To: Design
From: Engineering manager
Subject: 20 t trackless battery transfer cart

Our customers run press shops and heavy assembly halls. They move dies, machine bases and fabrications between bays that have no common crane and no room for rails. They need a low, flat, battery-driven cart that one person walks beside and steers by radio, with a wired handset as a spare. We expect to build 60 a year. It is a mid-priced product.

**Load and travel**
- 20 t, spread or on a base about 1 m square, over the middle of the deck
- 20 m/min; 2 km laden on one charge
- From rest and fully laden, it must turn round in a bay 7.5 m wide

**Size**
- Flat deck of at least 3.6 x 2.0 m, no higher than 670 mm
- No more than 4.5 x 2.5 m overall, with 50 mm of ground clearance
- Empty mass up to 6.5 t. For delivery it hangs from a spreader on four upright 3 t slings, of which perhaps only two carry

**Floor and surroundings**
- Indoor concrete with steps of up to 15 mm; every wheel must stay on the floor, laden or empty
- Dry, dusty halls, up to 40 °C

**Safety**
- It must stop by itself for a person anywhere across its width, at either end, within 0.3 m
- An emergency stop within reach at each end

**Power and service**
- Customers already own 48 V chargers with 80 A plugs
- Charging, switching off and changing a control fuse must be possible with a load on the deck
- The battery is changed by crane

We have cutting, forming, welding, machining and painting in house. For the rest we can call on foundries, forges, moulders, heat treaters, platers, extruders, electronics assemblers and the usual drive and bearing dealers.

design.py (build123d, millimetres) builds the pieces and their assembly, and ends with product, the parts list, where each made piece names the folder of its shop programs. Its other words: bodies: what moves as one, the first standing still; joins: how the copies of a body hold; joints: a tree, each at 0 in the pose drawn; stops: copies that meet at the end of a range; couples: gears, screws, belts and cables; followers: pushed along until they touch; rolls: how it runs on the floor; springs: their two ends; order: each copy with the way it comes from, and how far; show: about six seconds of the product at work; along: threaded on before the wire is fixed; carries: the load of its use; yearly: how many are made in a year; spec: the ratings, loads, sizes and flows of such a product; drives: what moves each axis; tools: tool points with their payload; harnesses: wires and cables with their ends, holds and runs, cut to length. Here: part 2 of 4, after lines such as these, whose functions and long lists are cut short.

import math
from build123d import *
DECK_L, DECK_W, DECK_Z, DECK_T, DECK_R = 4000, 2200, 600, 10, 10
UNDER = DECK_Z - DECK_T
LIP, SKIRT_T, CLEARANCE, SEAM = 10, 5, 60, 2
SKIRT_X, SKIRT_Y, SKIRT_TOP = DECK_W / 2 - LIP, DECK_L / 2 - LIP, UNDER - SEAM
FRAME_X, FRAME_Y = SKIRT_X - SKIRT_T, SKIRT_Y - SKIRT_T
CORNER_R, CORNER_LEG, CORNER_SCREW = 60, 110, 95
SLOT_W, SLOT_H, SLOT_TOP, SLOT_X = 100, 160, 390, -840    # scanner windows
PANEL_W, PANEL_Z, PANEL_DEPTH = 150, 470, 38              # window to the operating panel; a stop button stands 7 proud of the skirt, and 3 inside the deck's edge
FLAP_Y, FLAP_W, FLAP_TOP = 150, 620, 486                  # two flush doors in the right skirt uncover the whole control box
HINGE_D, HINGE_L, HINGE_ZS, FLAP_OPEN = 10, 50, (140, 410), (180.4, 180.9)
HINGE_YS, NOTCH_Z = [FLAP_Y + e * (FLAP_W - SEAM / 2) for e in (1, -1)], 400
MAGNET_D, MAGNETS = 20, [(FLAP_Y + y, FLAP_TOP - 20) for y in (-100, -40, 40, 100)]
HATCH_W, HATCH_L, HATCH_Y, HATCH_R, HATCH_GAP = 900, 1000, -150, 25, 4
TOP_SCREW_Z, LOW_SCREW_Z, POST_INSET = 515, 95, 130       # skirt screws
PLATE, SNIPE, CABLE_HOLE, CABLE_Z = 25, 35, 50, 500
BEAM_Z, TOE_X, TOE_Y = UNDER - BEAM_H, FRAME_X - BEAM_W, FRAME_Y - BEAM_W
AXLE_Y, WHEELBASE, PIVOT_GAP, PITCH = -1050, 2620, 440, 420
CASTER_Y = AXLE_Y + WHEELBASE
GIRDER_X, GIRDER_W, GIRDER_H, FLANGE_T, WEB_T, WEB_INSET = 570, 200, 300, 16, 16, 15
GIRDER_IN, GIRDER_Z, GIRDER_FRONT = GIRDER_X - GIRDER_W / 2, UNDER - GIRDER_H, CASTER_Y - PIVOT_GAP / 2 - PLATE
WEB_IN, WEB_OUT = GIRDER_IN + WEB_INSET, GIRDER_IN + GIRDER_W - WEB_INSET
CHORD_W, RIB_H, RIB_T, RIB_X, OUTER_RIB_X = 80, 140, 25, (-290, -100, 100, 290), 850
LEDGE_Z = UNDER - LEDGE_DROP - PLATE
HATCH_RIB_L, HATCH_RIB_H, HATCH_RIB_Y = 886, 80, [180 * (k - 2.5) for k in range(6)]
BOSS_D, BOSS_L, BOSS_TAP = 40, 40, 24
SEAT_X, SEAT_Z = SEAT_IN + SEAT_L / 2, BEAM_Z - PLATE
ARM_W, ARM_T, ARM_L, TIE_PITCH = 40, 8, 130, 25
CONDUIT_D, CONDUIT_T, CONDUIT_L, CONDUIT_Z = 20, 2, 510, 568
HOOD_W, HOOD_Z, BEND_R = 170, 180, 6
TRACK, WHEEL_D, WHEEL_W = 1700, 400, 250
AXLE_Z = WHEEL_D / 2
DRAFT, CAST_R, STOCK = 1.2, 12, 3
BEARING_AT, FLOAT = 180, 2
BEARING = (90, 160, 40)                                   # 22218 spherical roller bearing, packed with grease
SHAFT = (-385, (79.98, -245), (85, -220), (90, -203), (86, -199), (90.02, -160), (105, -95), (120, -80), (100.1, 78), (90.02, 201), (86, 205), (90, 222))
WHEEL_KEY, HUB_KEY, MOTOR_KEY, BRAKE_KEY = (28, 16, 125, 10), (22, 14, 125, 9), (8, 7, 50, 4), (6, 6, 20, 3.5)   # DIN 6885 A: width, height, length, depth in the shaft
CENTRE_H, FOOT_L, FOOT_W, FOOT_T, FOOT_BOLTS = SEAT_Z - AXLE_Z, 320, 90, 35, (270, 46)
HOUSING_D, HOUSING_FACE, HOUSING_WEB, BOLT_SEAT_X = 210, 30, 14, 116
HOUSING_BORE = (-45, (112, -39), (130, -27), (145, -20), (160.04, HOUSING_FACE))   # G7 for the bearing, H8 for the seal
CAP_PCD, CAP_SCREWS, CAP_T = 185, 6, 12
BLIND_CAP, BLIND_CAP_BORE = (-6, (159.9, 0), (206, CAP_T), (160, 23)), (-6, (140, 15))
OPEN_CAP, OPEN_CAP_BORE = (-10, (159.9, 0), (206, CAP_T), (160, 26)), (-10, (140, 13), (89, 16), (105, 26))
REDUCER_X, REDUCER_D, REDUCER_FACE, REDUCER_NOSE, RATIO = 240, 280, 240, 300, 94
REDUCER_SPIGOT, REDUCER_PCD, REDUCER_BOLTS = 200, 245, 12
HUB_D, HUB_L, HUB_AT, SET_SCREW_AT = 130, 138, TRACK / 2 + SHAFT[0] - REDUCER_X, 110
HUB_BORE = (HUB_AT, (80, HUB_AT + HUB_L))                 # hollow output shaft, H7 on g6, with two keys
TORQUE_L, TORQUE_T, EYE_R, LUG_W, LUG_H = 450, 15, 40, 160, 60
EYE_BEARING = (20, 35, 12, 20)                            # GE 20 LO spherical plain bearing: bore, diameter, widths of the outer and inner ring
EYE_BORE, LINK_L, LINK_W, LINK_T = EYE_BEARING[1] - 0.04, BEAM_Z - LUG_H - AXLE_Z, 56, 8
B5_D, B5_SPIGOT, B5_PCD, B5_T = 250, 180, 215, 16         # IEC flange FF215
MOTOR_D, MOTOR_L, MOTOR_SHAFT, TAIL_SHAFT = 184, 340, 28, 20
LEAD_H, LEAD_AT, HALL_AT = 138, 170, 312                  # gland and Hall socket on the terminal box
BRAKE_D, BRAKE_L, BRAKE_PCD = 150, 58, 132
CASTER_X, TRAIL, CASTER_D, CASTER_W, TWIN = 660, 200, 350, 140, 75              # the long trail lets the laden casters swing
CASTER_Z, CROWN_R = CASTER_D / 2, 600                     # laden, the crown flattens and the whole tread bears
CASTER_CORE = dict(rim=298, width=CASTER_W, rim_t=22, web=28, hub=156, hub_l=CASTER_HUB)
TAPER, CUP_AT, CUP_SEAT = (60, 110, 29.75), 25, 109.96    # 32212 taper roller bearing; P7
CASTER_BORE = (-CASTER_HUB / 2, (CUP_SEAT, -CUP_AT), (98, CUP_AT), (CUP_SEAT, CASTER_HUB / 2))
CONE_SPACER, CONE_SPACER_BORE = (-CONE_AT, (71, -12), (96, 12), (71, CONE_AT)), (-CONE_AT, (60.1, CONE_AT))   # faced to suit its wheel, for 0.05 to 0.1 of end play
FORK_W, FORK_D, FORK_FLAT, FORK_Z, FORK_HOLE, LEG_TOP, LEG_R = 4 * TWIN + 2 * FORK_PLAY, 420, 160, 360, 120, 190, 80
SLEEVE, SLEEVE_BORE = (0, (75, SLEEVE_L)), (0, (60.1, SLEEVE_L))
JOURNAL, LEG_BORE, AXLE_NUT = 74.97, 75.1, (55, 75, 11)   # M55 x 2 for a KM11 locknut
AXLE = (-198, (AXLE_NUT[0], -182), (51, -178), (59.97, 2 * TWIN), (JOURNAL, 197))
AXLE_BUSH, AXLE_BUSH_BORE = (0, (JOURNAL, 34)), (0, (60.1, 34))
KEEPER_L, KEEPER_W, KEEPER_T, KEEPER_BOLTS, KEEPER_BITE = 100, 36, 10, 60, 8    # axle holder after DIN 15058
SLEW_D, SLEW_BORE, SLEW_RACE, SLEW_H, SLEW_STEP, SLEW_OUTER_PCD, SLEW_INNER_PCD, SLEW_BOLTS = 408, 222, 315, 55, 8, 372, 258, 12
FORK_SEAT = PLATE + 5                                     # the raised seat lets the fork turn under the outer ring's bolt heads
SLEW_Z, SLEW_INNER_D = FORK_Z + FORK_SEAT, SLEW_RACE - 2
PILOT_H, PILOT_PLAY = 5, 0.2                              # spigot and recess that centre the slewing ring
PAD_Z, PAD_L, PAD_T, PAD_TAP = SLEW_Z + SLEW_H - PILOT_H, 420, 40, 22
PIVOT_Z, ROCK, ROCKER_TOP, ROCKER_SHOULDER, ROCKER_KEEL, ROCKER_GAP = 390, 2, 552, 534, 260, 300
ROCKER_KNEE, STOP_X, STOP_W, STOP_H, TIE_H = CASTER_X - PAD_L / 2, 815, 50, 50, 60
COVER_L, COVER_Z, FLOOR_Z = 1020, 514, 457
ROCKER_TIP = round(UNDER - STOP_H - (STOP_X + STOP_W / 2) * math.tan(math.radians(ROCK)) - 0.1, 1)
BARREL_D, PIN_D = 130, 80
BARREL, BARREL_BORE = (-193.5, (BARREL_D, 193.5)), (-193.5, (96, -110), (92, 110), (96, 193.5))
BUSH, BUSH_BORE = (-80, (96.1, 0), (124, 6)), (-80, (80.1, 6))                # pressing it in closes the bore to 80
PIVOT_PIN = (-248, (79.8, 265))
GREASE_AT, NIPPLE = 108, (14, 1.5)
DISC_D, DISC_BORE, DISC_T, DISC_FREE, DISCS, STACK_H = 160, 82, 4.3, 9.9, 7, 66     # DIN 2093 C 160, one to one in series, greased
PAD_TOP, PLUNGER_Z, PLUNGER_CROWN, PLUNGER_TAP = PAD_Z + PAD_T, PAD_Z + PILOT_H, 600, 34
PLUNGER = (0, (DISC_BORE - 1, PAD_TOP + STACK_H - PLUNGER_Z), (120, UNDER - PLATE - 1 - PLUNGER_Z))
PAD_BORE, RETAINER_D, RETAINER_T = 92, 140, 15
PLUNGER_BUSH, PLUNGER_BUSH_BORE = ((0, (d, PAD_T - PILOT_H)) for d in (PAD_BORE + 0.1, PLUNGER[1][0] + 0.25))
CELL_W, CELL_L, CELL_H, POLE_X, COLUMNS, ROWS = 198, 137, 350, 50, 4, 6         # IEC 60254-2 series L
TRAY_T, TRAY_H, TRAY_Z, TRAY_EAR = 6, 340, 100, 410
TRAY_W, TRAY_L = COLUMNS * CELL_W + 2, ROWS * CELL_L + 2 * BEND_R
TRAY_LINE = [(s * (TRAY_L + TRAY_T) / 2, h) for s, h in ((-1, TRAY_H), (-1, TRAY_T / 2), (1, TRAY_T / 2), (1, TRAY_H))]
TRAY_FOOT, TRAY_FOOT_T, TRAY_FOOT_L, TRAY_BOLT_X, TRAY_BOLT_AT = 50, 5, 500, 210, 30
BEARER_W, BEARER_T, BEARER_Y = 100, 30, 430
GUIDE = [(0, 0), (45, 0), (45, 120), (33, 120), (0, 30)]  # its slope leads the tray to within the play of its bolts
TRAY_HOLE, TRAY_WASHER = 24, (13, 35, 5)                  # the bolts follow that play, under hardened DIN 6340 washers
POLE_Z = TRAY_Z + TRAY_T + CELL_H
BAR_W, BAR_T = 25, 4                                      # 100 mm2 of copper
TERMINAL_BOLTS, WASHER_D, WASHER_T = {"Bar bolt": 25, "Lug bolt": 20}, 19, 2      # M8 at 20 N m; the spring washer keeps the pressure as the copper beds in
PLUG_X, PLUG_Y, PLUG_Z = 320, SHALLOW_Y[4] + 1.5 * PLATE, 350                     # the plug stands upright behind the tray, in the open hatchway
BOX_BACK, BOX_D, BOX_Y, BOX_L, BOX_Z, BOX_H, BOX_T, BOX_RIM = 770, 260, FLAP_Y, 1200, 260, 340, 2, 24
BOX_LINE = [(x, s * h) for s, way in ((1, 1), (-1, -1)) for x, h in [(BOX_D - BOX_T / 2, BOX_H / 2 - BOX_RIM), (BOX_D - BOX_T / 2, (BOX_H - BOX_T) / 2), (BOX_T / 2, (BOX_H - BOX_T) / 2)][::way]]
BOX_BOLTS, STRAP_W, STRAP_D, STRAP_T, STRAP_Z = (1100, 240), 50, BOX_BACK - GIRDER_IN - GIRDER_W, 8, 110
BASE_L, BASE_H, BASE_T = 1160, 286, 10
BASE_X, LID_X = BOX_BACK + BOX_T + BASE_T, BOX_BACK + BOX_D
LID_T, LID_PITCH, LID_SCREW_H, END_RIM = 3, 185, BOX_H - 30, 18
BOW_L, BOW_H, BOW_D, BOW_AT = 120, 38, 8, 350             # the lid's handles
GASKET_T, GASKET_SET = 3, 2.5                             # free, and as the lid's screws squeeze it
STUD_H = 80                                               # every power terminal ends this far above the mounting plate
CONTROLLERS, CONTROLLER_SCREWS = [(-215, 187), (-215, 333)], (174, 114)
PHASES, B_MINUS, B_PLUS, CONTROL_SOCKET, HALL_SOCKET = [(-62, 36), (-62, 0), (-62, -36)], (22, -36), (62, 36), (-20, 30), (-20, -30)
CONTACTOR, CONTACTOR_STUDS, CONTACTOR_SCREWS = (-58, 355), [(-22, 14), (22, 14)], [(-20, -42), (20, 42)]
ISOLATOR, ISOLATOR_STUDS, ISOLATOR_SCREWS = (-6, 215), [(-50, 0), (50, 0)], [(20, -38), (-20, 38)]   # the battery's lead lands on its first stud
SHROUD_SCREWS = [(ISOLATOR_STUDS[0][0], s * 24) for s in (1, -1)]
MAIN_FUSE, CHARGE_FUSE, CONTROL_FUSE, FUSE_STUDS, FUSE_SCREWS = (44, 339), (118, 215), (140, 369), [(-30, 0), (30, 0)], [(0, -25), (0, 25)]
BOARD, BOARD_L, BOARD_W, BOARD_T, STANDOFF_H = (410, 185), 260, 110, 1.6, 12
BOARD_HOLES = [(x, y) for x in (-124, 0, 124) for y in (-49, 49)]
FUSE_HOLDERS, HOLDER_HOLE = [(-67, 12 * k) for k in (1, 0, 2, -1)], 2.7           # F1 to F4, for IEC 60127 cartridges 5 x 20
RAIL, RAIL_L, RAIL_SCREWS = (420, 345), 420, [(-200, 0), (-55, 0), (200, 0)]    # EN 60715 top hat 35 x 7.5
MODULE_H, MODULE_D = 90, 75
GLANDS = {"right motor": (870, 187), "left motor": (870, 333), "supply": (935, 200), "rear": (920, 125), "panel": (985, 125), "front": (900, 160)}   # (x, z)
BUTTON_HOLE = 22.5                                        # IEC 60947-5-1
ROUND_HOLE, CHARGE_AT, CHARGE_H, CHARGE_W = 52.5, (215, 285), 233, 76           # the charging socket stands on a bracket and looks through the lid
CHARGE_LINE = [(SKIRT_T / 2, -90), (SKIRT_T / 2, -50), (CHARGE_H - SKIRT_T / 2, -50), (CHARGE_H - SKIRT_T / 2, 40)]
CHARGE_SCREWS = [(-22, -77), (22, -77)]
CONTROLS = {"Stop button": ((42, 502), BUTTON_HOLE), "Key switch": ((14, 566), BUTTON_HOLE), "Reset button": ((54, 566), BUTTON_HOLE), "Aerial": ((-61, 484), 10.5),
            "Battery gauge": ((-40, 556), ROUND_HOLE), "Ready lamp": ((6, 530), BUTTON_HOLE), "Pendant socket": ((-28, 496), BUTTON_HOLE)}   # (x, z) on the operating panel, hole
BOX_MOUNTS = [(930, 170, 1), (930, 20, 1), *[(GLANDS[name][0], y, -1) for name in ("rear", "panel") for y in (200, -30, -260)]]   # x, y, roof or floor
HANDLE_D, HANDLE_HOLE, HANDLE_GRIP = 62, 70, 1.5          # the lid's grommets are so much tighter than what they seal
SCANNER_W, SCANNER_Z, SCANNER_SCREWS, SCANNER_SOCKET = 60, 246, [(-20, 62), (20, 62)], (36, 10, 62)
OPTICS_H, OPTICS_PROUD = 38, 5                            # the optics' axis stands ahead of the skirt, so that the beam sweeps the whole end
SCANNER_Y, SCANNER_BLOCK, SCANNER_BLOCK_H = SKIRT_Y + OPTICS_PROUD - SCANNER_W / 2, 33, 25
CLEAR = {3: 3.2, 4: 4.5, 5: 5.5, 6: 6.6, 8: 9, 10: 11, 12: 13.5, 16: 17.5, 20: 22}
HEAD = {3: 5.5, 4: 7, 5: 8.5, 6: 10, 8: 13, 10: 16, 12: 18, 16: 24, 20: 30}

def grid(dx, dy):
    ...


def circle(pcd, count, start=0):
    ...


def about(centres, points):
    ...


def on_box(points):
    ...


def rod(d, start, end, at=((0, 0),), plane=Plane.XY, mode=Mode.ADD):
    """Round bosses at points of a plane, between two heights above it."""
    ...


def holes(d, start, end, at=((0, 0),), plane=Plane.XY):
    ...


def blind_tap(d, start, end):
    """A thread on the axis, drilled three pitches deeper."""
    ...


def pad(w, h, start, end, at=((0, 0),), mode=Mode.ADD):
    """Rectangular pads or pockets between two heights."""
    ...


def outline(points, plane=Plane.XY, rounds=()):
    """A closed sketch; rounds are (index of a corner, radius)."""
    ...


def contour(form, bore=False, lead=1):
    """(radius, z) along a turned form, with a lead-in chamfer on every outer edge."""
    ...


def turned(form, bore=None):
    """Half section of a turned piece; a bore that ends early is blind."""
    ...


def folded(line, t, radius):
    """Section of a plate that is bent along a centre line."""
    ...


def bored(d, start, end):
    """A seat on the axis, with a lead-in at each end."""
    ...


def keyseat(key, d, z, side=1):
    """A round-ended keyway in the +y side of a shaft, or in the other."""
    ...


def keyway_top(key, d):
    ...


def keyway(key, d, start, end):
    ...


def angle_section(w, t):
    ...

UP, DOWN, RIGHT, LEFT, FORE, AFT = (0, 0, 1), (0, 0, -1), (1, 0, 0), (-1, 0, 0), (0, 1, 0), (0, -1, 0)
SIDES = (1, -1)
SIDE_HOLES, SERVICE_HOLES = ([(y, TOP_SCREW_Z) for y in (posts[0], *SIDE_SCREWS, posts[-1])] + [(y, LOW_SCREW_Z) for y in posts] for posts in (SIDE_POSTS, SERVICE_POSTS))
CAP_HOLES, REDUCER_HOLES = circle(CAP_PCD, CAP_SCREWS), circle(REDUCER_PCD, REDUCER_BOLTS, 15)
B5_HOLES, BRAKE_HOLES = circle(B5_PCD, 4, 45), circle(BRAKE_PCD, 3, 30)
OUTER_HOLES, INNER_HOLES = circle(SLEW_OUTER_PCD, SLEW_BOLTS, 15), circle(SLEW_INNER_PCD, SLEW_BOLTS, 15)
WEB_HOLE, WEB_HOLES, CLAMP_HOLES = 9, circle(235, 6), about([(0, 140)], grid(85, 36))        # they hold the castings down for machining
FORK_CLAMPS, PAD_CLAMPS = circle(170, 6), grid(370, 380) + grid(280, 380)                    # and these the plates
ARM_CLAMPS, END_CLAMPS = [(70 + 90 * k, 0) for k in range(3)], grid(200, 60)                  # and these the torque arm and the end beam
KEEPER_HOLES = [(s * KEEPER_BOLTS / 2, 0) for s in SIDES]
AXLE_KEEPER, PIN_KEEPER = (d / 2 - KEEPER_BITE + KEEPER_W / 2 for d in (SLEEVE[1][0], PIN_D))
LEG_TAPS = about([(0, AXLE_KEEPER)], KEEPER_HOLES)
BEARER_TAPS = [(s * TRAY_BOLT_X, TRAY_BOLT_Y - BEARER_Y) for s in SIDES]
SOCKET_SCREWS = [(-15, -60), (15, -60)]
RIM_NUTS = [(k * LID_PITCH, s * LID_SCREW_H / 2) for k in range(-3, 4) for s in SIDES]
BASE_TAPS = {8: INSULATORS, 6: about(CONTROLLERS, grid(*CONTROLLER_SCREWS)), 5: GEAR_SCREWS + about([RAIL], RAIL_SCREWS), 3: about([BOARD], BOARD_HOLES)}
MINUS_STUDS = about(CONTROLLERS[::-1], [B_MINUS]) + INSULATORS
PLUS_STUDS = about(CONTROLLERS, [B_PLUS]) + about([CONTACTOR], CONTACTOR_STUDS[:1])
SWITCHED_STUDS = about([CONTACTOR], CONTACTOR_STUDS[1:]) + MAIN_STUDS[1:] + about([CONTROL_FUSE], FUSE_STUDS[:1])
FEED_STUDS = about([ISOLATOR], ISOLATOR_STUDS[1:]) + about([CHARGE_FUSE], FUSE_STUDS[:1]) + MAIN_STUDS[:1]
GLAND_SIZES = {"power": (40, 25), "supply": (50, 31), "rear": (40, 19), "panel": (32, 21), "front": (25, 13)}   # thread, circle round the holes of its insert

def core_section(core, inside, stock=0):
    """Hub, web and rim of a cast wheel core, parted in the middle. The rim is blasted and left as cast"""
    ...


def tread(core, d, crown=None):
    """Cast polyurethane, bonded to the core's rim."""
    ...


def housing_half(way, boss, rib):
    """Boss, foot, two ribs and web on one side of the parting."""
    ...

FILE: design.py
def housing_casting():
    """As it leaves the sand, with its machining stock."""
    with BuildPart() as casting:
        add(housing_half(1, HOUSING_FACE + STOCK, 26))
        add(housing_half(-1, FOOT_W / 2, 38))
    return casting.part


def make_bearing_housing():
    with BuildPart() as housing:
        add(housing_casting())
        pad(FOOT_L, 2 * CENTRE_H, -FOOT_W, FOOT_W, mode=Mode.INTERSECT)
        pad(60, 20, -FOOT_W, FOOT_W, [(s * (BOLT_SEAT_X + 30), CENTRE_H - FOOT_T - 10) for s in SIDES], Mode.SUBTRACT)
        holes(20, -FOOT_W, FOOT_W, [(s * BOLT_SEAT_X, CENTRE_H - FOOT_T - 10) for s in SIDES])
        holes(HOUSING_D + 2, HOUSING_FACE, FOOT_W)
        revolve(outline(contour(HOUSING_BORE, True) + [(0, HOUSING_FACE), (0, HOUSING_BORE[0])], Plane.XZ), mode=Mode.SUBTRACT)
        holes(CLEAR[20], CENTRE_H - FOOT_T, CENTRE_H, grid(*FOOT_BOLTS[::-1]), Plane.ZX)
        holes(10, HOUSING_FACE - 21, HOUSING_FACE, CAP_HOLES)
        holes(8.5, HOUSING_FACE - 26, HOUSING_FACE, CAP_HOLES)
        holes(WEB_HOLE, -HOUSING_WEB, HOUSING_WEB, CLAMP_HOLES)
    return housing.part


def make_blind_cap():
    """Stops short of the outer bearing, which floats."""
    with BuildPart() as cap:
        revolve(turned(BLIND_CAP, BLIND_CAP_BORE))
        holes(CLEAR[10], 0, CAP_T, CAP_HOLES)
    return cap.part


def make_open_cap():
    """Clamps the inner bearing, which locates the shaft."""
    with BuildPart() as cap:
        revolve(turned(OPEN_CAP, OPEN_CAP_BORE))
        holes(CLEAR[10], 0, CAP_T, CAP_HOLES)
    return cap.part


def make_torque_arm():
    """Drawn about its eye; the large end is bolted to the reducer's flange."""
    a = math.acos((EYE_R - REDUCER_D / 2) / TORQUE_L)
    small, large = ([(x + r * math.cos(a), s * r * math.sin(a)) for s in SIDES] for x, r in ((0, EYE_R), (TORQUE_L, REDUCER_D / 2)))
    with BuildPart() as arm:
        with BuildSketch():
            with BuildLine():
                ThreePointArc(small[0], (-EYE_R, 0), small[1])
                Line(small[1], large[1])
                ThreePointArc(large[1], (TORQUE_L + REDUCER_D / 2, 0), large[0])
                Line(large[0], small[0])
            make_face()
        extrude(amount=TORQUE_T)
        bored(EYE_BORE, 0, TORQUE_T)
        holes(REDUCER_SPIGOT + 0.5, 0, TORQUE_T, [(TORQUE_L, 0)])
        holes(CLEAR[12], 0, TORQUE_T, about([(TORQUE_L, 0)], REDUCER_HOLES))
        holes(WEB_HOLE, 0, TORQUE_T, ARM_CLAMPS)
    return arm.part


def make_torque_lug():
    """Drawn about its eye; it hangs under the girder's inner web."""
    with BuildPart() as lug:
        extrude(outline([(-EYE_R, -EYE_R), (EYE_R, -EYE_R), (LUG_W / 2, LUG_H), (-LUG_W / 2, LUG_H)], rounds=[(0, 30), (1, 30)]), TORQUE_T, UP)
        bored(EYE_BORE, 0, TORQUE_T)
    return lug.part


def make_torque_link():
    """A pair joins arm and lug on two ball joints, and so takes up the frame's welding tolerance."""
    with BuildPart() as link:
        with BuildSketch():
            SlotCenterToCenter(LINK_L, LINK_W, rotation=90)
        extrude(amount=LINK_T)
        holes(EYE_BEARING[0] + 0.5, 0, LINK_T, [(0, s * LINK_L / 2) for s in SIDES])
    return link.part


# ================================================================ rocker and casters
def make_rocker_web():
    sole, top, tip = PAD_Z + PAD_T - PIVOT_Z, ROCKER_TOP - PIVOT_Z, CASTER_X + PAD_L / 2 - 20
    half = [(110, ROCKER_KEEL - PIVOT_Z), (ROCKER_KNEE, sole - PAD_T - 5), (ROCKER_KNEE, sole), (tip, sole), (tip, ROCKER_TIP - PIVOT_Z),
            (STOP_X - STOP_W, ROCKER_TIP - PIVOT_Z), (CASTER_X, ROCKER_SHOULDER - PIVOT_Z), (180, top)]
    with BuildPart() as web:
        extrude(outline(half + [(-x, z) for x, z in half[::-1]]), PLATE, UP)
        holes(BARREL_D + 0.2, 0, PLATE)
    return web.part


def make_rocker_cover():
    with BuildPart() as cover:
        pad(COVER_L, ROCKER_GAP, 0, FLANGE_T)
    return cover.part


def make_rocker_floor():
    """Closes the rocker to a box, which takes the twist from the casters' trail."""
    with BuildPart() as floor:
        pad(2 * ROCKER_KNEE, ROCKER_GAP, 0, FLANGE_T)
    return floor.part


def make_rocker_tie():
    with BuildPart() as tie:
        pad(RIB_T, TIE_H, -ROCKER_GAP / 2, ROCKER_GAP / 2, [(0, TIE_H / 2)])
    return tie.part


def make_rocker_pad():
    """The slewing ring's seat is milled and tapped after welding."""
    with BuildPart() as plate:
        pad(PAD_L, PAD_L, 0, PAD_T)
        fillet(plate.edges().filter_by(Axis.Z), 15)
        holes(SLEW_D + PILOT_PLAY, 0, PILOT_H)
        chamfer(plate.faces().sort_by(Axis.Z)[0].inner_wires()[0].edges(), 1)
        bored(PAD_BORE, PILOT_H, PAD_T)
        holes(16, PILOT_H, PILOT_H + PAD_TAP, OUTER_HOLES)
        holes(14, PILOT_H, PILOT_H + PAD_TAP + 6, OUTER_HOLES)
        holes(WEB_HOLE, 0, PAD_T, PAD_CLAMPS)
    return plate.part


def make_plunger():
    """Guides the disc springs, and holds them drawn up between its crowned head and the pad."""
    top = PLUNGER[-1][1]
    with BuildPart() as plunger:
        with BuildSketch(Plane.XZ):
            with BuildLine():
                Polyline((0, top), (0, 0), *contour(PLUNGER)[:-2], plunger_rim())
                RadiusArc(plunger_rim(), (0, top), -PLUNGER_CROWN)
            make_face()
        revolve()
        blind_tap(16, 0, PLUNGER_TAP)
    return plunger.part


def plunger_rim():
    r, top = PLUNGER[-1][0] / 2, PLUNGER[-1][1]
    return r, top - PLUNGER_CROWN + math.sqrt(PLUNGER_CROWN ** 2 - r ** 2)


def make_plunger_bush():
    with BuildPart() as bush:
        revolve(turned(PLUNGER_BUSH, PLUNGER_BUSH_BORE))
    return bush.part


def make_plunger_retainer():
    """Its bolt draws the springs up; it then bears under the pad, inside the slewing ring."""
    with BuildPart() as retainer:
        rod(RETAINER_D, 0, RETAINER_T)
        holes(CLEAR[16], 0, RETAINER_T)
    return retainer.part


def make_rocker_barrel():
    """The bush seats are bored in line after welding."""
    with BuildPart() as barrel:
        revolve(turned(BARREL, BARREL_BORE))
    return barrel.part


def make_pivot_bush():
    with BuildPart() as bush:
        revolve(turned(BUSH, BUSH_BORE))
    return bush.part


def make_pivot_pin():
    """Grease goes in at the outer end, fills the barrel and leaves through both bushes."""
    d, end = PIVOT_PIN[1]
    with BuildPart() as pin:
        revolve(turned(PIVOT_PIN))
        pad(KEEPER_L, KEEPER_W, PIVOT_GAP / 2 + PLATE - 0.2, PIVOT_GAP / 2 + PLATE + KEEPER_T + 0.2, [(0, -PIN_KEEPER)], Mode.SUBTRACT)
        holes(NIPPLE[0] - NIPPLE[1], GREASE_AT - 5, end)
        holes(NIPPLE[0], end - 12, end)
        holes(5, 0, d / 2, [(0, GREASE_AT)], Plane.YZ)
    return pin.part


def make_keeper():
    with BuildPart() as keeper:
        pad(KEEPER_L, KEEPER_W, 0, KEEPER_T)
        fillet(keeper.edges().filter_by(Axis.Z), 4)
        holes(CLEAR[12], 0, KEEPER_T, KEEPER_HOLES)
    return keeper.part


def make_fork_plate():
    """Faced after welding. As the fork is swung round, its flat uncovers each pad bolt from below."""
    with BuildPart() as plate:
        rod(FORK_D, 0, PLATE)
        pad(FORK_D, FORK_D, 0, PLATE, [(0, FORK_FLAT + FORK_D / 2)], Mode.SUBTRACT)
        rod(SLEW_INNER_D, PLATE, FORK_SEAT)
        rod(SLEW_BORE - PILOT_PLAY, FORK_SEAT, FORK_SEAT + PILOT_H)
        chamfer(plate.edges().sort_by(Axis.Z)[-1], 1)
        holes(FORK_HOLE, 0, FORK_SEAT + PILOT_H)
        holes(CLEAR[16], 0, FORK_SEAT, INNER_HOLES)
        holes(WEB_HOLE, 0, FORK_SEAT + PILOT_H, FORK_CLAMPS)
    return plate.part


def make_fork_leg():
    """Drawn about the axle; both edges run tangent into its round end."""
    def tangent(corner, side):
        a = math.atan2(corner[1], corner[0]) + side * math.acos(LEG_R / math.hypot(*corner))
        return LEG_R * math.cos(a), LEG_R * math.sin(a)

    rear, front = ((TRAIL + s * LEG_TOP / 2, FORK_Z - CASTER_Z) for s in (-1, 1))
    with BuildPart() as leg:
        with BuildSketch():
            with BuildLine():
                Polyline(tangent(front, -1), front, rear, tangent(rear, 1))
                ThreePointArc(tangent(rear, 1), (0, -LEG_R), tangent(front, -1))
            make_face()
        extrude(amount=PLATE)
        bored(LEG_BORE, 0, PLATE)
        holes(12, 0, PLATE, LEG_TAPS)
    return leg.part


def make_caster_axle():
    """Its nut clamps bush, sleeves, cones and spacers against the shoulder. The keeper locates it in one leg; the bush floats in the other."""
    with BuildPart() as axle:
        revolve(turned(AXLE))
        pad(KEEPER_L, KEEPER_W, FORK_W / 2 + PLATE - 0.2, FORK_W / 2 + PLATE + KEEPER_T + 0.2, [(0, AXLE_KEEPER)], Mode.SUBTRACT)
    return axle.part


def make_caster_sleeve():
    with BuildPart() as sleeve:
        revolve(turned(SLEEVE, SLEEVE_BORE))
    return sleeve.part


def make_axle_bush():
    with BuildPart() as bush:
        revolve(turned(AXLE_BUSH, AXLE_BUSH_BORE))
    return bush.part


def make_cone_spacer():
    """Its collar keeps it centred in the hub until the axle is in."""
    with BuildPart() as spacer:
        revolve(turned(CONE_SPACER, CONE_SPACER_BORE))
    return spacer.part


def make_caster_core():
    with BuildPart() as core:
        revolve(core_section(CASTER_CORE, contour(CASTER_BORE, True)))
    return core.part


def make_caster_tread():
    return tread(CASTER_CORE, CASTER_D, CROWN_R)


# ================================================================ battery bay and control box
def make_bearer():
    with BuildPart() as bearer:
        pad(BEARER_W, BEARER_T, -GIRDER_IN - 15, GIRDER_IN + 15, [(0, -BEARER_T / 2)])
        holes(12, -BEARER_T, 0, BEARER_TAPS, Plane.ZX)
    return bearer.part


def make_bearer_hanger():
    with BuildPart() as hanger:
        pad(FLANGE_T, BEARER_W, 0, LEDGE_Z - TRAY_Z)
    return hanger.part


def make_tray():
    with BuildPart() as tray:
        extrude(folded(TRAY_LINE, TRAY_T, BEND_R), TRAY_W / 2, both=True)
    return tray.part


def make_tray_end():
    """Its ear takes a lifting shackle."""
    w = TRAY_L / 2 + TRAY_T + 6
    half = [(w, 0), (w, TRAY_H), (110, TRAY_H), (40, TRAY_EAR)]
    with BuildPart() as end:
        extrude(outline(half + [(-x, z) for x, z in half[::-1]], rounds=[(3, 20), (4, 20)]), TRAY_T, UP)
        holes(32, 0, TRAY_T, [(0, TRAY_EAR - 38)])
    return end.part


def make_tray_foot():
    with BuildPart() as foot:
        extrude(angle_section(TRAY_FOOT, TRAY_FOOT_T), TRAY_FOOT_L / 2, both=True)
        holes(TRAY_HOLE, 0, TRAY_FOOT_T, [(s * TRAY_BOLT_X, TRAY_BOLT_AT) for s in SIDES], Plane.ZX)
    return foot.part


def make_tray_guide():
    with BuildPart() as guide:
        extrude(outline(GUIDE), FLANGE_T, UP)
    return guide.part


def make_tray_key():
    """Lands on a rear guide if the tray is lowered the wrong way round."""
    with BuildPart() as key:
        pad(FLANGE_T, 40, 0, TRAY_FOOT)
    return key.part


def make_tray_packer():
    """Wedges the cells in the tray."""
    with BuildPart() as packer:
        pad(TRAY_W - 10, TRAY_H - 30, 0, BEND_R)
    return packer.part


def busbar(studs, screw, legs):
    """Copper strip along its legs, drawn about its first stud."""
    origin = [(-studs[0][0], -studs[0][1])]
    with BuildPart() as bar:
        with BuildSketch():
            for (x0, y0), (x1, y1) in (about(origin, leg) for leg in legs):
                with Locations(((x0 + x1) / 2, (y0 + y1) / 2)):
                    RectangleRounded(abs(x1 - x0) + BAR_W, abs(y1 - y0) + BAR_W, 5)
        extrude(amount=BAR_T)
        holes(CLEAR[screw], 0, BAR_T, about(origin, studs))
    return bar.part


def make_minus_bar():
    return busbar(MINUS_STUDS, 8, [MINUS_STUDS[:2], MINUS_STUDS[1::2]])


def make_plus_bar():
    return busbar(PLUS_STUDS, 8, [PLUS_STUDS[:2], PLUS_STUDS[1:]])


def make_switched_bar():
    return busbar(SWITCHED_STUDS, 8, [SWITCHED_STUDS[::2]])


def make_feed_bar():
    return busbar(FEED_STUDS, 8, [FEED_STUDS[:2], FEED_STUDS[::2]])


def make_socket_pad():
    """Hangs from the cross member behind the battery."""
    with BuildPart() as plate:
        pad(80, 240, 0, PLATE, [(0, 25)])
        holes(6, 0, PLATE, SOCKET_SCREWS)
    return plate.part


def make_box_strap():
    with BuildPart() as strap:
        with BuildSketch(Plane.XY.offset(STRAP_Z - BOX_Z)):
            with Locations((-STRAP_D / 2, 0)):
                RectangleRounded(STRAP_D, STRAP_W, 2 * STRAP_T)
                RectangleRounded(STRAP_D - 2 * STRAP_T, STRAP_W - 2 * STRAP_T, STRAP_T, mode=Mode.SUBTRACT)
        extrude(amount=UNDER - STRAP_Z)
        holes(8, -STRAP_T, 0, [(0, s * BOX_BOLTS[1] / 2) for s in SIDES], Plane.YZ)
    return strap.part


def make_box_shell():
    with BuildPart() as shell:
        extrude(folded(BOX_LINE, BOX_T, BOX_T), BOX_L / 2, both=True)
        holes(CLEAR[8], 0, BOX_T, grid(*BOX_BOLTS[::-1]), Plane.YZ)
        holes(8.7, BOX_D - BOX_T, BOX_D, [(v, u) for u, v in RIM_NUTS], Plane.YZ)
    return shell.part


def box_end(glands):
    with BuildPart() as end:
        pad(BOX_D, BOX_H, 0, BOX_T, [(BOX_D / 2, 0)])
        fillet(end.edges().filter_by(Axis.Z), 2 * BOX_T)
        for name in glands:
            holes(GLAND_SIZES.get(name, GLAND_SIZES["power"])[0] + 0.3, 0, BOX_T, about([(-BOX_BACK, -BOX_Z)], [GLANDS[name]]))
    return end.part


def make_box_rear_end():
    return box_end(["right motor", "left motor", "supply", "rear", "panel"])


def make_box_front_end():
    return box_end(["front"])


def make_mounting_plate():
    """Also spreads the controllers' heat into the box."""
    with BuildPart() as plate:
        pad(BASE_L, BASE_H, 0, BASE_T)
        fillet(plate.edges().filter_by(Axis.Z), 5)
        holes(CLEAR[8], 0, BASE_T, grid(*BOX_BOLTS))
        for d, points in BASE_TAPS.items():
            holes(d, 0, BASE_T, on_box(points))
    return plate.part


def make_box_rim():
    """Welded flush between the shell's rims, so that the gasket bears all round."""
    with BuildPart() as rim:
        pad(END_RIM, BOX_H - 2 * BOX_RIM, 0, BOX_T)
    return rim.part


def make_lid_gasket():
    with BuildPart() as gasket:
        with BuildSketch():
            RectangleRounded(BOX_L, BOX_H - 4 * BOX_T, 3)
            RectangleRounded(BOX_L - 2 * END_RIM, BOX_H - 2 * BOX_RIM, 3, mode=Mode.SUBTRACT)
        extrude(amount=GASKET_T)
        holes(CLEAR[6], 0, GASKET_T, RIM_NUTS)
    return gasket.part


def make_box_lid():
    with BuildPart() as lid:
        pad(BOX_L, BOX_H, 0, LID_T)
        fillet(lid.edges().filter_by(Axis.Z), 3)
        holes(CLEAR[6], 0, LID_T, RIM_NUTS)
        holes(HANDLE_HOLE, 0, LID_T, on_box([ISOLATOR, CHARGE_AT]))
    return lid.part


def make_charging_plate():
    with BuildPart() as plate:
        extrude(folded(CHARGE_LINE, SKIRT_T, BEND_R), CHARGE_W / 2, both=True)
        holes(ROUND_HOLE, CHARGE_H - SKIRT_T, CHARGE_H, plane=Plane.YZ)
        holes(CLEAR[5], 0, SKIRT_T, [(z, y) for y, z in CHARGE_SCREWS], Plane.YZ)
    return plate.part

def make_interface_board():
    with BuildPart() as board:
        pad(BOARD_L, BOARD_W, 0, BOARD_T)
        holes(CLEAR[3], 0, BOARD_T, BOARD_HOLES)
        holes(HOLDER_HOLE, 0, BOARD_T, FUSE_HOLDERS)
    return board.part


# ================================================================ bought parts
def hexagon(flats, z):
    with BuildSketch(Plane.XY.offset(z)) as sketch:
        RegularPolygon(flats / 2, 6, major_radius=False)
    return sketch.sketch


def make_cap_screw(d, length):
    with BuildPart() as screw:
        rod(d, -length, 0)
        rod(HEAD[d], 0, d)
        extrude(hexagon(0.8 * d, d), -d / 2, mode=Mode.SUBTRACT)
    return screw.part


def make_hex_bolt(d, length):
    with BuildPart() as bolt:
        rod(d, -length, 0)
        extrude(hexagon(HEAD[d], 0), 0.64 * d)
    return bolt.part


def make_button_screw(d, length):
    with BuildPart() as screw:
        with BuildSketch(Plane.XZ):
            with BuildLine():
                Polyline((0.35 * d, 0.55 * d), (0, 0.55 * d), (0, -length), (d / 2, -length), (d / 2, 0), (0.875 * d, 0), (0.875 * d, 0.08 * d))
                RadiusArc((0.875 * d, 0.08 * d), (0.35 * d, 0.55 * d), -0.9 * d)
            make_face()
        revolve()
        extrude(hexagon(0.58 * d, 0.55 * d), -0.3 * d, mode=Mode.SUBTRACT)
    return screw.part


def make_set_screw(d, length):
    with BuildPart() as screw:
        rod(d, -length, 0)
        extrude(hexagon(d / 2, 0), -d / 2, mode=Mode.SUBTRACT)
    return screw.part


def make_terminal_bolt(length):
    """Its captive plain washer lies on z = 0, under a conical spring washer that is drawn pressed flat."""
    with BuildPart() as bolt:
        rod(8, 2 * WASHER_T - length, 0)
        rod(WASHER_D, 0, WASHER_T)
        rod(WASHER_D - 1, WASHER_T, 2 * WASHER_T)
        extrude(hexagon(HEAD[8], 2 * WASHER_T), 5.3)
    return bolt.part


def make_washer(bore, d, t):
    with BuildPart() as washer:
        rod(d, 0, t)
        holes(bore, 0, t)
    return washer.part


def make_clinch_nut():
    with BuildPart() as nut:
        rod(8.7, -0.9, 0)
        rod(11, 0, 4)
        holes(6, -0.9, 4)
    return nut.part


def make_eye_bolt():
    with BuildPart() as bolt:
        rod(12, -20.5, 0)
        rod(30, 0, 8)
        with Locations((0, 0, 26)):
            Torus(21, 6, rotation=(90, 0, 0))
    return bolt.part


def make_grease_nipple():
    with BuildPart() as nipple:
        rod(NIPPLE[0], -8, 0)
        extrude(hexagon(17, 0), 3)
        rod(5, 3, 8)
        with Locations((0, 0, 8)):
            Sphere(3.25)
    return nipple.part


def make_key(key):
    with BuildPart() as feather:
        with BuildSketch(Plane.ZX):
            SlotOverall(key[2], key[0])
        extrude(amount=key[1])
    return feather.part


def make_seal(bore, d, width):
    """DIN 3760 lip seal, open toward z = 0."""
    r, R = bore / 2, d / 2
    with BuildPart() as seal:
        revolve(outline([(R, 0), (R, width), (r + 1, width), (r, 3), (r, 2), (r + 3, 2), (r + 3, width - 3), (R - 2.5, width - 3), (R - 2.5, 0)], Plane.XZ))
    return seal.part


def make_bearing_inner():
    bore, _, width = BEARING
    rollers = [(52, width / 2), (52, 17), (68, 17), (70.4, 3), (62, 3)]
    with BuildPart() as ring:
        revolve(outline([(bore / 2, -width / 2), (bore / 2, width / 2), *rollers, *[(r, -z) for r, z in rollers[::-1]]], Plane.XZ, [(0, 2), (1, 2)]))
    return ring.part


def make_bearing_outer():
    _, d, width = BEARING
    race = [(67.6, width / 2), (70.5, 3), (70.5, -3), (67.6, -width / 2)]
    with BuildPart() as ring:
        revolve(outline([(d / 2, -width / 2), (d / 2, width / 2), *race], Plane.XZ, [(0, 2), (1, 2)]))
    return ring.part


def make_taper_cup():
    with BuildPart() as cup:
        revolve(outline([(TAPER[1] / 2, 0), (TAPER[1] / 2, 24), (52, 24), (46, 0)], Plane.XZ, [(0, 1.5)]))
    return cup.part


def make_taper_cone():
    bore, _, width = TAPER
    with BuildPart() as cone:
        revolve(outline([(bore / 2, 1.75), (36, 1.75), (36, 4), (46.95, 4), (51.95, 24), (42, 26), (42, width), (bore / 2, width)], Plane.XZ))
    return cone.part


def make_eye_bearing():
    bore, d, outer, inner = EYE_BEARING
    with BuildPart() as bearing:
        revolve(turned((-outer / 2, (d, outer / 2))))
        rod(25, -inner / 2, inner / 2)
        holes(bore + 0.01, -inner / 2, inner / 2)
    return bearing.part


def make_link_nut():
    with BuildPart() as nut:
        extrude(hexagon(HEAD[20], 0), 18)
        rod(28, 18, 24)
        holes(20, 0, 24)
    return nut.part


def make_locknut(bore, d, width):
    with BuildPart() as nut:
        revolve(outline([(bore / 2, 0), ((bore + d) / 4, 0), (d / 2, width / 4), (d / 2, width), (bore / 2, width)], Plane.XZ))
        pad(d / 12, d / 12, 0, width, circle(d, 4), Mode.SUBTRACT)
    return nut.part


def make_rocker_spring():
    """The stack as fitted; the lowest disc stands on its rim."""
    pitch, r, R = STACK_H / DISCS, DISC_BORE / 2, DISC_D / 2
    disc = [(R, -pitch / 2), (R - 2, -pitch / 2), (r, pitch / 2 - DISC_T), (r, pitch / 2), (r + 2, pitch / 2), (R, DISC_T - pitch / 2)]
    with BuildPart() as stack:
        for k in range(DISCS):
            revolve(outline([(x, (k + 0.5) * pitch + (-1) ** k * z) for x, z in disc], Plane.XZ))
    return stack.part


def make_slew_outer():
    with BuildPart() as ring:
        rod(SLEW_D, 0, SLEW_H - SLEW_STEP)
        holes(SLEW_RACE + 2, 0, SLEW_H)
        with Locations((0, 0, SLEW_H / 2)):
            Torus(SLEW_RACE / 2, 10.1, mode=Mode.SUBTRACT)
        holes(CLEAR[16], 0, SLEW_H, OUTER_HOLES)
    return ring.part


def make_slew_inner():
    with BuildPart() as ring:
        rod(SLEW_INNER_D, SLEW_STEP, SLEW_H)
        with Locations((0, 0, SLEW_H / 2)):
            Torus(SLEW_RACE / 2, 10)
        holes(SLEW_BORE, 0, SLEW_H)
        holes(16, SLEW_H - 32, SLEW_H, INNER_HOLES)
    return ring.part


def make_reducer_case():
    """Bevel housing, two ring gears and the output flange along z; the input points to +x."""
    with BuildPart() as case:
        revolve(turned((-105, (130, -95), (190, 95), (245, 150), (REDUCER_D, REDUCER_FACE), (REDUCER_SPIGOT, REDUCER_FACE + 20), (180, REDUCER_FACE + 60))))
        rod(140, 0, REDUCER_NOSE, plane=Plane.YZ)
        rod(180, REDUCER_NOSE - 100, REDUCER_NOSE, plane=Plane.YZ)
        rod(B5_D, REDUCER_NOSE - 22, REDUCER_NOSE, plane=Plane.YZ)
        rod(22, -134, 134, [(122, 0)], Plane.ZX)                                # breather and drain plug, which change places on the other side
        holes(160, -75, 110)
        holes(200, 110, 200)
        holes(HUB_D + 0.1, 200, HUB_BORE[1][1])
        holes(50.1, 0, REDUCER_NOSE, plane=Plane.YZ)
        holes(72, REDUCER_NOSE - 102, REDUCER_NOSE - 85, plane=Plane.YZ)
        holes(72, REDUCER_NOSE - 20.1, REDUCER_NOSE, plane=Plane.YZ)
        holes(B5_SPIGOT, REDUCER_NOSE - 5, REDUCER_NOSE, plane=Plane.YZ)
        holes(12, REDUCER_NOSE - 22, REDUCER_NOSE, B5_HOLES, Plane.YZ)
        holes(12, REDUCER_FACE - 24, REDUCER_FACE, REDUCER_HOLES)
    return case.part


def make_reducer_output():
    floor, (bore, mouth) = HUB_BORE
    with BuildPart() as output:
        revolve(turned((16, (60, 110.1), (190, 199.9), (HUB_D, mouth))))
        revolve(outline([(0, 16), (45, 16), (75, 26), (75, 50), (0, 50)], Plane.XZ))
        holes(bore, floor, mouth)
        chamfer(output.faces().sort_by(Axis.Z)[-1].inner_wires()[0].edges(), 1)
        pad(HUB_KEY[0], 2 * keyway_top(HUB_KEY, bore), floor, mouth, mode=Mode.SUBTRACT)
        holes(12, -HUB_D, HUB_D, [(floor + SET_SCREW_AT, 0)], Plane.ZX)
    return output.part


def make_reducer_input():
    with BuildPart() as pinion:
        revolve(outline([(0, -6), (0, 45 - REDUCER_NOSE), (15, 45 - REDUCER_NOSE), (25, 75 - REDUCER_NOSE), (25, -6)], Plane.XZ))
        rod(70, -100, -85.1)
        rod(70, -20, -6)
        holes(MOTOR_SHAFT, -64, 0)
        keyway(MOTOR_KEY, MOTOR_SHAFT, -64, 0)
    return pinion.part


def make_motor_stator():
    with BuildPart() as motor:
        rod(B5_SPIGOT - 0.04, -4, 0)
        rod(B5_D, 0, B5_T)
        rod(MOTOR_D, B5_T, MOTOR_L)
        with Locations(*[Rot(0, 0, a + b) * Pos(MOTOR_D / 2, 0, MOTOR_L / 2 + 10) for a in (0, 180, 270) for b in (-24, -12, 0, 12, 24)]):
            Box(28, 5, MOTOR_L - 80)
        pad(110, 80, LEAD_AT + 20, HALL_AT - 12, [(0, 120)])
        rod(36, LEAD_AT, LEAD_AT + 20, [(0, LEAD_H)])
        rod(14, HALL_AT - 12, HALL_AT, [(0, LEAD_H)])
        holes(112, 40, MOTOR_L - 30)
        holes(35.1, -4, MOTOR_L)
        holes(CLEAR[12], 0, B5_T, B5_HOLES)
        holes(8, MOTOR_L - 16, MOTOR_L, BRAKE_HOLES)
    return motor.part


def make_motor_rotor():
    with BuildPart() as rotor:
        revolve(turned((-60, (MOTOR_SHAFT, 0), (35, 60), (110, MOTOR_L - 50), (35, MOTOR_L), (TAIL_SHAFT, MOTOR_L + 30))))
        keyseat(MOTOR_KEY, MOTOR_SHAFT, -32)
        keyseat(BRAKE_KEY, TAIL_SHAFT, MOTOR_L + 15)
    return rotor.part


def make_brake_body():
    with BuildPart() as brake:
        rod(BRAKE_D, 0, BRAKE_L)
        rod(10, -BRAKE_D / 2 - 50, 0, [(35, 0)], Plane.ZX)                      # hand release, reached with the end skirt off
        rod(14, 0, BRAKE_D / 2 + 10, [(40, 0)], Plane.ZX)
        holes(118, 6, 16.4)
        holes(44, 0, BRAKE_L - 8)
        holes(CLEAR[8], 0, BRAKE_L, BRAKE_HOLES)
    return brake.part


def make_brake_disc():
    with BuildPart() as disc:
        rod(115, 6.2, 16.2)
        rod(40, 0, 28)
        holes(TAIL_SHAFT, 0, 28)
        keyway(BRAKE_KEY, TAIL_SHAFT, 0, 28)
    return disc.part


def make_cell():
    poles = [(s * POLE_X, 0) for s in SIDES]
    with BuildPart() as cell:
        pad(CELL_W - 0.5, CELL_L - 0.5, 0, CELL_H - 8)
        rod(26, CELL_H - 8, CELL_H, poles)
        rod(36, CELL_H - 8, CELL_H + 18)
        holes(10, CELL_H - 20, CELL_H, poles)
    return cell.part


def make_connector(length):
    """A flexible lead between two poles, insulated all over."""
    eyes = [(0, 0), (length, 0)]
    with BuildPart() as link:
        rod(13, 0, length, [(0, 7)], Plane.YZ)
        rod(32, 0, 14, eyes)
        holes(26.5, BAR_T, 14, eyes)
        holes(CLEAR[10], 0, BAR_T, eyes)
    return link.part


def make_battery_fuse():
    with BuildPart() as fuse:
        add(make_connector(CELL_L))
        pad(80, 36, 0, 28, [(CELL_L / 2, 0)])
    return fuse.part


def make_pole_bolt():
    with BuildPart() as bolt:
        rod(10, -16, 0)
        rod(26, 0, 10)
        extrude(hexagon(22, 10), 8)
    return bolt.part


def make_battery_socket():
    with BuildPart() as socket:
        pad(70, 100, 0, 33, [(0, -50)])
        pad(62, 30, 4, 29, [(0, -15)], Mode.SUBTRACT)
        holes(CLEAR[6], 0, 33, SOCKET_SCREWS)
    return socket.part


def make_battery_plug():
    """With its maker's handle, which takes four fingers; the leads leave between its legs."""
    frame, opening = ([(35, 30), (62, 130), (62, 200)], [(33, 75), (50, 130), (50, 182)])
    with BuildPart() as plug:
        for half, radius, mode in ((frame, 20, Mode.ADD), (opening, 10, Mode.SUBTRACT)):
            extrude(outline(half + [(-x, y) for x, y in half[::-1]], Plane.XY.offset(1), [(2, radius), (3, radius)]), 16, UP, mode=mode)
        pad(70, 75, 1, 33, [(0, 37.5)])
        pad(62.04, 29, 4, 29, [(0, -14.5)])
    return plug.part


def terminals(studs, start):
    rod(18, start, STUD_H, studs)
    holes(8, STUD_H - 18, STUD_H, studs)


def make_motor_controller():
    with BuildPart() as controller:
        pad(156, 124, 8, STUD_H - 12)
        fillet(controller.edges().filter_by(Axis.Z), 8)
        pad(190, 130, 0, 8)
        terminals([*PHASES, B_MINUS, B_PLUS], 8)
        pad(14, 22, 8, STUD_H - 6, [CONTROL_SOCKET, HALL_SOCKET])
        holes(CLEAR[6], 0, 8, grid(*CONTROLLER_SCREWS))
    return controller.part


def make_contactor():
    with BuildPart() as contactor:
        pad(60, 96, 0, 5)
        rod(62, 5, 45)
        pad(76, 62, 45, STUD_H - 10)
        terminals(CONTACTOR_STUDS, 45)
        holes(CLEAR[5], 0, 5, CONTACTOR_SCREWS)
    return contactor.part


def make_isolator():
    panel = LID_X - BASE_X
    with BuildPart() as isolator:
        pad(60, 90, 0, 5)
        pad(130, 60, 0, STUD_H - 10)
        terminals(ISOLATOR_STUDS, 5)
        rod(40, 5, STUD_H + 20)
        rod(12, 5, panel)
        rod(HANDLE_D, panel - 6, panel + 10)
        pad(14, 58, panel + 10, panel + 34)
        holes(CLEAR[5], 0, 5, ISOLATOR_SCREWS)
        holes(4, STUD_H - 20, STUD_H - 10, SHROUD_SCREWS)
    return isolator.part


def make_terminal_shroud():
    """Covers the one stud and lug that stay live when the isolator is off."""
    stud = ISOLATOR_STUDS[0][0]
    with BuildPart() as shroud:
        pad(70, 36, 0, 40, [(stud - 19, 0)])
        pad(24, 60, 0, 2, [(stud, 0)])
        pad(70, 32, 0, 38, [(stud - 21, 0)], Mode.SUBTRACT)
        holes(CLEAR[4], 0, 2, SHROUD_SCREWS)
    return shroud.part


def make_fuse():
    with BuildPart() as fuse:
        pad(24, 62, 0, 5)
        pad(86, 34, 0, STUD_H - 12)
        terminals(FUSE_STUDS, 5)
        pad(28, 24, 5, STUD_H + 2)
        holes(CLEAR[5], 0, 5, FUSE_SCREWS)
    return fuse.part


def make_insulator():
    with BuildPart() as insulator:
        rod(8, -BASE_T, 0)
        extrude(hexagon(27, 0), STUD_H - 10)
        terminals([(0, 0)], 5)
    return insulator.part


def make_standoff():
    with BuildPart() as standoff:
        rod(3, -6, 0)
        extrude(hexagon(5.5, 0), STANDOFF_H)
        holes(3, STANDOFF_H - 8, STANDOFF_H)
    return standoff.part


def make_din_rail():
    half = [(13.5, 0), (13.5, 6.5), (17.5, 6.5), (17.5, 7.5), (12.5, 7.5), (12.5, 1)]
    with BuildPart() as rail:
        extrude(outline(half + [(-y, z) for y, z in half[::-1]], Plane.YZ), RAIL_L / 2, both=True)
        holes(CLEAR[5], 0, 1, RAIL_SCREWS)
    return rail.part


def make_module(width):
    """A rail-mounted unit with two spring catches."""
    with BuildPart() as module:
        pad(width, MODULE_H, 7.5, MODULE_D)
        pad(width, 40, MODULE_D, MODULE_D + 8)
        for s in SIDES:
            extrude(outline([(s * y, z) for y, z in ((17.5, 8), (17.5, 6.5), (16.9, 6.5), (18, 3), (19.5, 3), (19.5, 8))], Plane.YZ), width / 2 - 5, both=True)
    return module.part


def make_gland(thread, grip):
    """The wall lies below z = 0."""
    with BuildPart() as gland:
        rod(thread, -10, 0)
        extrude(hexagon(thread + 4, 0), 5)
        rod(thread + 2, 5, 22)
        holes(grip, -10, 22)
    return gland.part


def make_ring_nut(d):
    with BuildPart() as nut:
        extrude(hexagon(d + 5, 0), -5)
        holes(d, -5, 0)
    return nut.part


def panel_collar(hole, bezel, behind):
    """Bezel and threaded barrel of a panel part; the panel lies below z = 0."""
    rod(bezel, 0, 4)
    rod(int(hole), -10, 0)
    rod(int(hole) - 2, -behind, 0)


def make_stop_button():
    with BuildPart() as button:
        rod(40, 31, 45)
        fillet(button.edges().sort_by(Axis.Z)[-1], 8)
        rod(24, 0, 31)
        panel_collar(BUTTON_HOLE, 30, 45)
    return button.part


def make_key_switch():
    with BuildPart() as switch:
        panel_collar(BUTTON_HOLE, 30, 45)
        rod(22, 4, 16)
        pad(3, 22, 16, 34)
    return switch.part


def make_reset_button():
    with BuildPart() as button:
        panel_collar(BUTTON_HOLE, 30, 45)
        rod(23, 4, 12)
    return button.part


def make_ready_lamp():
    with BuildPart() as lamp:
        rod(25, 4, 16)
        fillet(lamp.edges().sort_by(Axis.Z)[-1], 7)
        panel_collar(BUTTON_HOLE, 30, 45)
    return lamp.part


def make_battery_gauge():
    with BuildPart() as gauge:
        panel_collar(ROUND_HOLE, 58, 45)
        pad(36, 14, 3, 4, mode=Mode.SUBTRACT)
    return gauge.part


def make_charging_socket():
    with BuildPart() as socket:
        panel_collar(ROUND_HOLE, 70, 45)
        rod(HANDLE_D, 4, 36)
        rod(56, 36, 44)
    return socket.part


def make_pendant_socket():
    with BuildPart() as socket:
        panel_collar(BUTTON_HOLE, 32, 45)
        rod(24, 4, 16)
        holes(18, 6, 16)
    return socket.part


def make_aerial():
    with BuildPart() as aerial:
        rod(11, 4, 40)
        fillet(aerial.edges().sort_by(Axis.Z)[-1], 4)
        panel_collar(CONTROLS["Aerial"][1], 20, 15)
    return aerial.part


def make_scanner():
    """Hangs with its optics down on z = 0 and its back on y = 0."""
    with BuildPart() as scanner:
        pad(SCANNER_W, SCANNER_W, OPTICS_H, 86, [(0, SCANNER_W / 2)])
        fillet(scanner.edges().filter_by(Axis.Z).group_by(Axis.Y)[-1], 14)
        with Locations((0, SCANNER_W / 2, 0)):
            Cone(24, 29, OPTICS_H, align=(Align.CENTER, Align.CENTER, Align.MIN))
        rod(8, 25, SCANNER_SOCKET[0], [SCANNER_SOCKET[1:]], Plane.YZ)
        holes(5, 0, 9, [(z, x) for x, z in SCANNER_SCREWS], Plane.ZX)
    return scanner.part


def make_alarm():
    with BuildPart() as alarm:
        rod(50, 4, 52)
        fillet(alarm.edges().sort_by(Axis.Z)[-1], 18)
        panel_collar(BUTTON_HOLE, 50, 15)
    return alarm.part


def make_conduit_bush():
    with BuildPart() as bush:
        rod(CONDUIT_D + 4, -8, 3)
        holes(CONDUIT_D, -8, 0)
        holes(CONDUIT_D - 3 * CONDUIT_T, 0, 3)
    return bush.part


def make_hinge_leaf(way):
    """Lies on z = 0. The fixed leaf (1) has the pin and both outer knuckles, the moving (-1) the middle one."""
    r, half, axis = HINGE_D / 2, HINGE_L / 2, [(0, HINGE_D / 2)]
    with BuildPart() as leaf:
        pad(HINGE_L, 14, 0, 3, [(0, way * (r + 8))])
        for start, end in [(-half, -10), (10, half)] if way > 0 else [(-9.8, 9.8)]:
            pad(end - start, r + 1, 0, 3, [((start + end) / 2, way * (r + 3) / 2)])
            rod(HINGE_D - 0.6, start, end, axis, Plane.YZ)
        rod(5 if way > 0 else 5.1, -half, half, axis, Plane.YZ, Mode.ADD if way > 0 else Mode.SUBTRACT)
    return leaf.part


def make_lid_handle():
    top = BOW_H - BOW_D / 2
    with BuildPart() as handle:
        with BuildLine(Plane.YZ) as bow:
            FilletPolyline((-BOW_L / 2, 0), (-BOW_L / 2, top), (BOW_L / 2, top), (BOW_L / 2, 0), radius=1.5 * BOW_D)
        with BuildSketch():
            with Locations((0, -BOW_L / 2)):
                Circle(BOW_D / 2)
        sweep(path=bow.line)
    return handle.part


def make_magnet():
    with BuildPart() as magnet:
        rod(MAGNET_D, 0, SKIRT_T)
    return magnet.part


def make_tie_mount():
    with BuildPart() as mount:
        pad(25, 25, 0, 2)
        pad(10, 12, 2, 6)
        pad(10, 6, 2, 4, mode=Mode.SUBTRACT)
    return mount.part


def make_grommet(hole, t, grip=0):
    with BuildPart() as grommet:
        revolve(turned((-4, (hole + 8, 0), (hole, t), (hole + 6, t + 4)), (-4, (hole - 8 - grip, t + 4))))
    return grommet.part


# ================================================================ where the copies stand
def facing(origin, z, y=UP):
    """A place given by the ways of the piece's z and y."""
    return Location(Plane(origin, x_dir=Vector(y).cross(Vector(z)), z_dir=z))


def across(x, y, z, side=1, t=PLATE):
    """An upright plate across the cart, centred on y; side -1 turns it to the left."""
    return facing((x, y + side * t / 2, z), (0, -side, 0))


def within(frames, places):
    return [frame * place for frame in frames for place in places]


def at_height(z, points=((0, 0),)):
    return [Pos(x, y, z) for x, y in points]


def key_at(key, d, z):
    return Pos(0, d / 2 - key[3], z)


FLIP = Rot(0, 180, 0)
BOTH = [Pos(), FLIP]
DRIVES = [facing((s * TRACK / 2, AXLE_Y, AXLE_Z), (s, 0, 0)) for s in SIDES]                 # z points outward along the axle
HOUSINGS = within(DRIVES, within(BOTH, at_height(BEARING_AT)))
HUBS = within(DRIVES, [Pos(0, 0, SHAFT[0]) * Rot(0, 0, a) for a in (0, 180)])                # one for each key
REDUCERS = [facing((s * REDUCER_X, AXLE_Y, AXLE_Z), (s, 0, 0), (0, 0, -s)) for s in SIDES]
LINKS = [facing((s * (REDUCER_X + REDUCER_FACE + TORQUE_T / 2), AXLE_Y - TORQUE_L, AXLE_Z + LINK_L / 2), (s, 0, 0)) for s in SIDES]
EYES = within(LINKS, [Pos(0, e * LINK_L / 2, 0) for e in SIDES])                             # in the lug, in the arm
BEARINGS = within(DRIVES, [Pos(0, 0, BEARING_AT + FLOAT), FLIP * Pos(0, 0, BEARING_AT)])
MOTORS = [facing((s * REDUCER_X, AXLE_Y - REDUCER_NOSE, AXLE_Z), AFT) for s in SIDES]
PIVOT = facing((0, CASTER_Y, PIVOT_Z), FORE)
SWIVELS = [Pos(s * CASTER_X, CASTER_Y, 0) for s in SIDES]
AXLES = [facing((s * CASTER_X, CASTER_Y - TRAIL, CASTER_Z), (s, 0, 0)) for s in SIDES]
TWINS = within(AXLES, [Pos(0, 0, s * TWIN) for s in SIDES])
KEEPERS = within(AXLES, [Pos(0, AXLE_KEEPER, FORK_W / 2 + PLATE)]) + [PIVOT * Pos(0, -PIN_KEEPER, PIVOT_GAP / 2 + PLATE)]
CORNERS = [Pos(i * SKIRT_X, j * SKIRT_Y, CLEARANCE) * Rot(0, 0, 90 * k) for k, (i, j) in enumerate(((1, 1), (-1, 1), (-1, -1), (1, -1)))]
BASE, LID = (facing((x, 0, 0), RIGHT) for x in (BASE_X, LID_X))
PANEL = facing((0, PANEL_DEPTH - SKIRT_Y, 0), AFT)
RIGHT_SKIRT = facing((FRAME_X, 0, 0), RIGHT)
HINGES = [RIGHT_SKIRT * Pos(y, z, SKIRT_T) * Rot(0, 0, -90 * e) for e, y in zip(SIDES, HINGE_YS) for z in HINGE_ZS]
PLUG = facing((PLUG_X, PLUG_Y, PLUG_Z), FORE)
SCANNERS = [Pos(SLOT_X, -SCANNER_Y, SCANNER_Z) * Rot(0, 0, 180), Pos(0, SCANNER_Y, SCANNER_Z)]
SLEWS = within(SWIVELS, [Pos(0, 0, SLEW_Z + SLEW_H) * FLIP])                                 # outer ring up, so that every bolt goes in from below
BOX_REAR, BOX_FRONT = BOX_Y - BOX_L / 2 - BOX_T, BOX_Y + BOX_L / 2 + BOX_T
CELL_XS = [(k - (COLUMNS - 1) / 2) * CELL_W for k in range(COLUMNS)]
CELL_YS = [HATCH_Y + (k - (ROWS - 1) / 2) * CELL_L for k in range(ROWS)]
END_POLES = [(CELL_XS[-1] + POLE_X, CELL_YS[0]), (CELL_XS[-1] + POLE_X, CELL_YS[-1])]         # minus, plus
ROW_LINKS = [Pos((-1) ** k * (CELL_XS[0] - POLE_X), y, POLE_Z) * Rot(0, 0, 90) for k, y in enumerate(CELL_YS[:-1])]
TIE_MOUNTS = [facing((x, y, BOX_Z + s * (BOX_H / 2 - BOX_T)), (0, 0, -s), FORE) for x, y, s in BOX_MOUNTS] + [facing((125, CASTER_Y + PIVOT_GAP / 2 + PLATE, 460), FORE)]
ARM_X = RIB_X[2] - (RIB_T + ARM_L) / 2
ARMS = [((430, -795, SEAT_Z), FORE), ((170, -795, SEAT_Z), FORE), ((0, -960, SEAT_Z), RIGHT), ((0, -1235, SEAT_Z), RIGHT),
        ((ARM_X, -1440, CABLE_Z + 5), RIGHT), ((-GIRDER_IN + 45, -1780, BEAM_Z), RIGHT), ((GIRDER_IN + GIRDER_W + 45, 900, GIRDER_Z), RIGHT), ((GIRDER_X, -570, GIRDER_Z), FORE),
        ((ARM_X, 1140, CABLE_Z + 12), RIGHT), ((WEB_IN - ARM_L / 2, 1000, 400), RIGHT), *[((s * 110, -1700, BEAM_Z), FORE) for s in SIDES]]   # middle of the top face, and the way it lies

PLACES = {
    "Deck": [Pos(0, 0, UNDER)],
    "Hatch": [Pos(0, HATCH_Y, UNDER)],
    "Hatch rib": [across(0, HATCH_Y + y, UNDER) for y in HATCH_RIB_Y],
    "Hatch boss": [Pos(0, HATCH_Y, DECK_Z - BOSS_L)],
    "Eye bolt": [Pos(0, HATCH_Y, DECK_Z)],
    "Side skirt": [facing((-SKIRT_X, 0, 0), RIGHT)],
    "Service skirt": [RIGHT_SKIRT],
    "Flap": [RIGHT_SKIRT * Pos(FLAP_Y, 0, 0), RIGHT_SKIRT * Pos(FLAP_Y, 0, SKIRT_T) * FLIP],
    "Magnet": within([RIGHT_SKIRT], at_height(-SKIRT_T, MAGNETS)),
    "Fixed leaf": HINGES,
    "Moving leaf": HINGES,
    "Drive end skirt": [facing((0, -FRAME_Y, 0), AFT)],
    "Caster end skirt": [facing((0, FRAME_Y, 0), FORE)],
    "Corner cover": CORNERS,
    "Side screw": [facing((s * SKIRT_X, y, z), (s, 0, 0)) for s, screws in zip(SIDES, (SERVICE_HOLES, SIDE_HOLES))
                   for y, z in screws + [(e * (SKIRT_Y - CORNER_SCREW), TOP_SCREW_Z) for e in SIDES]],
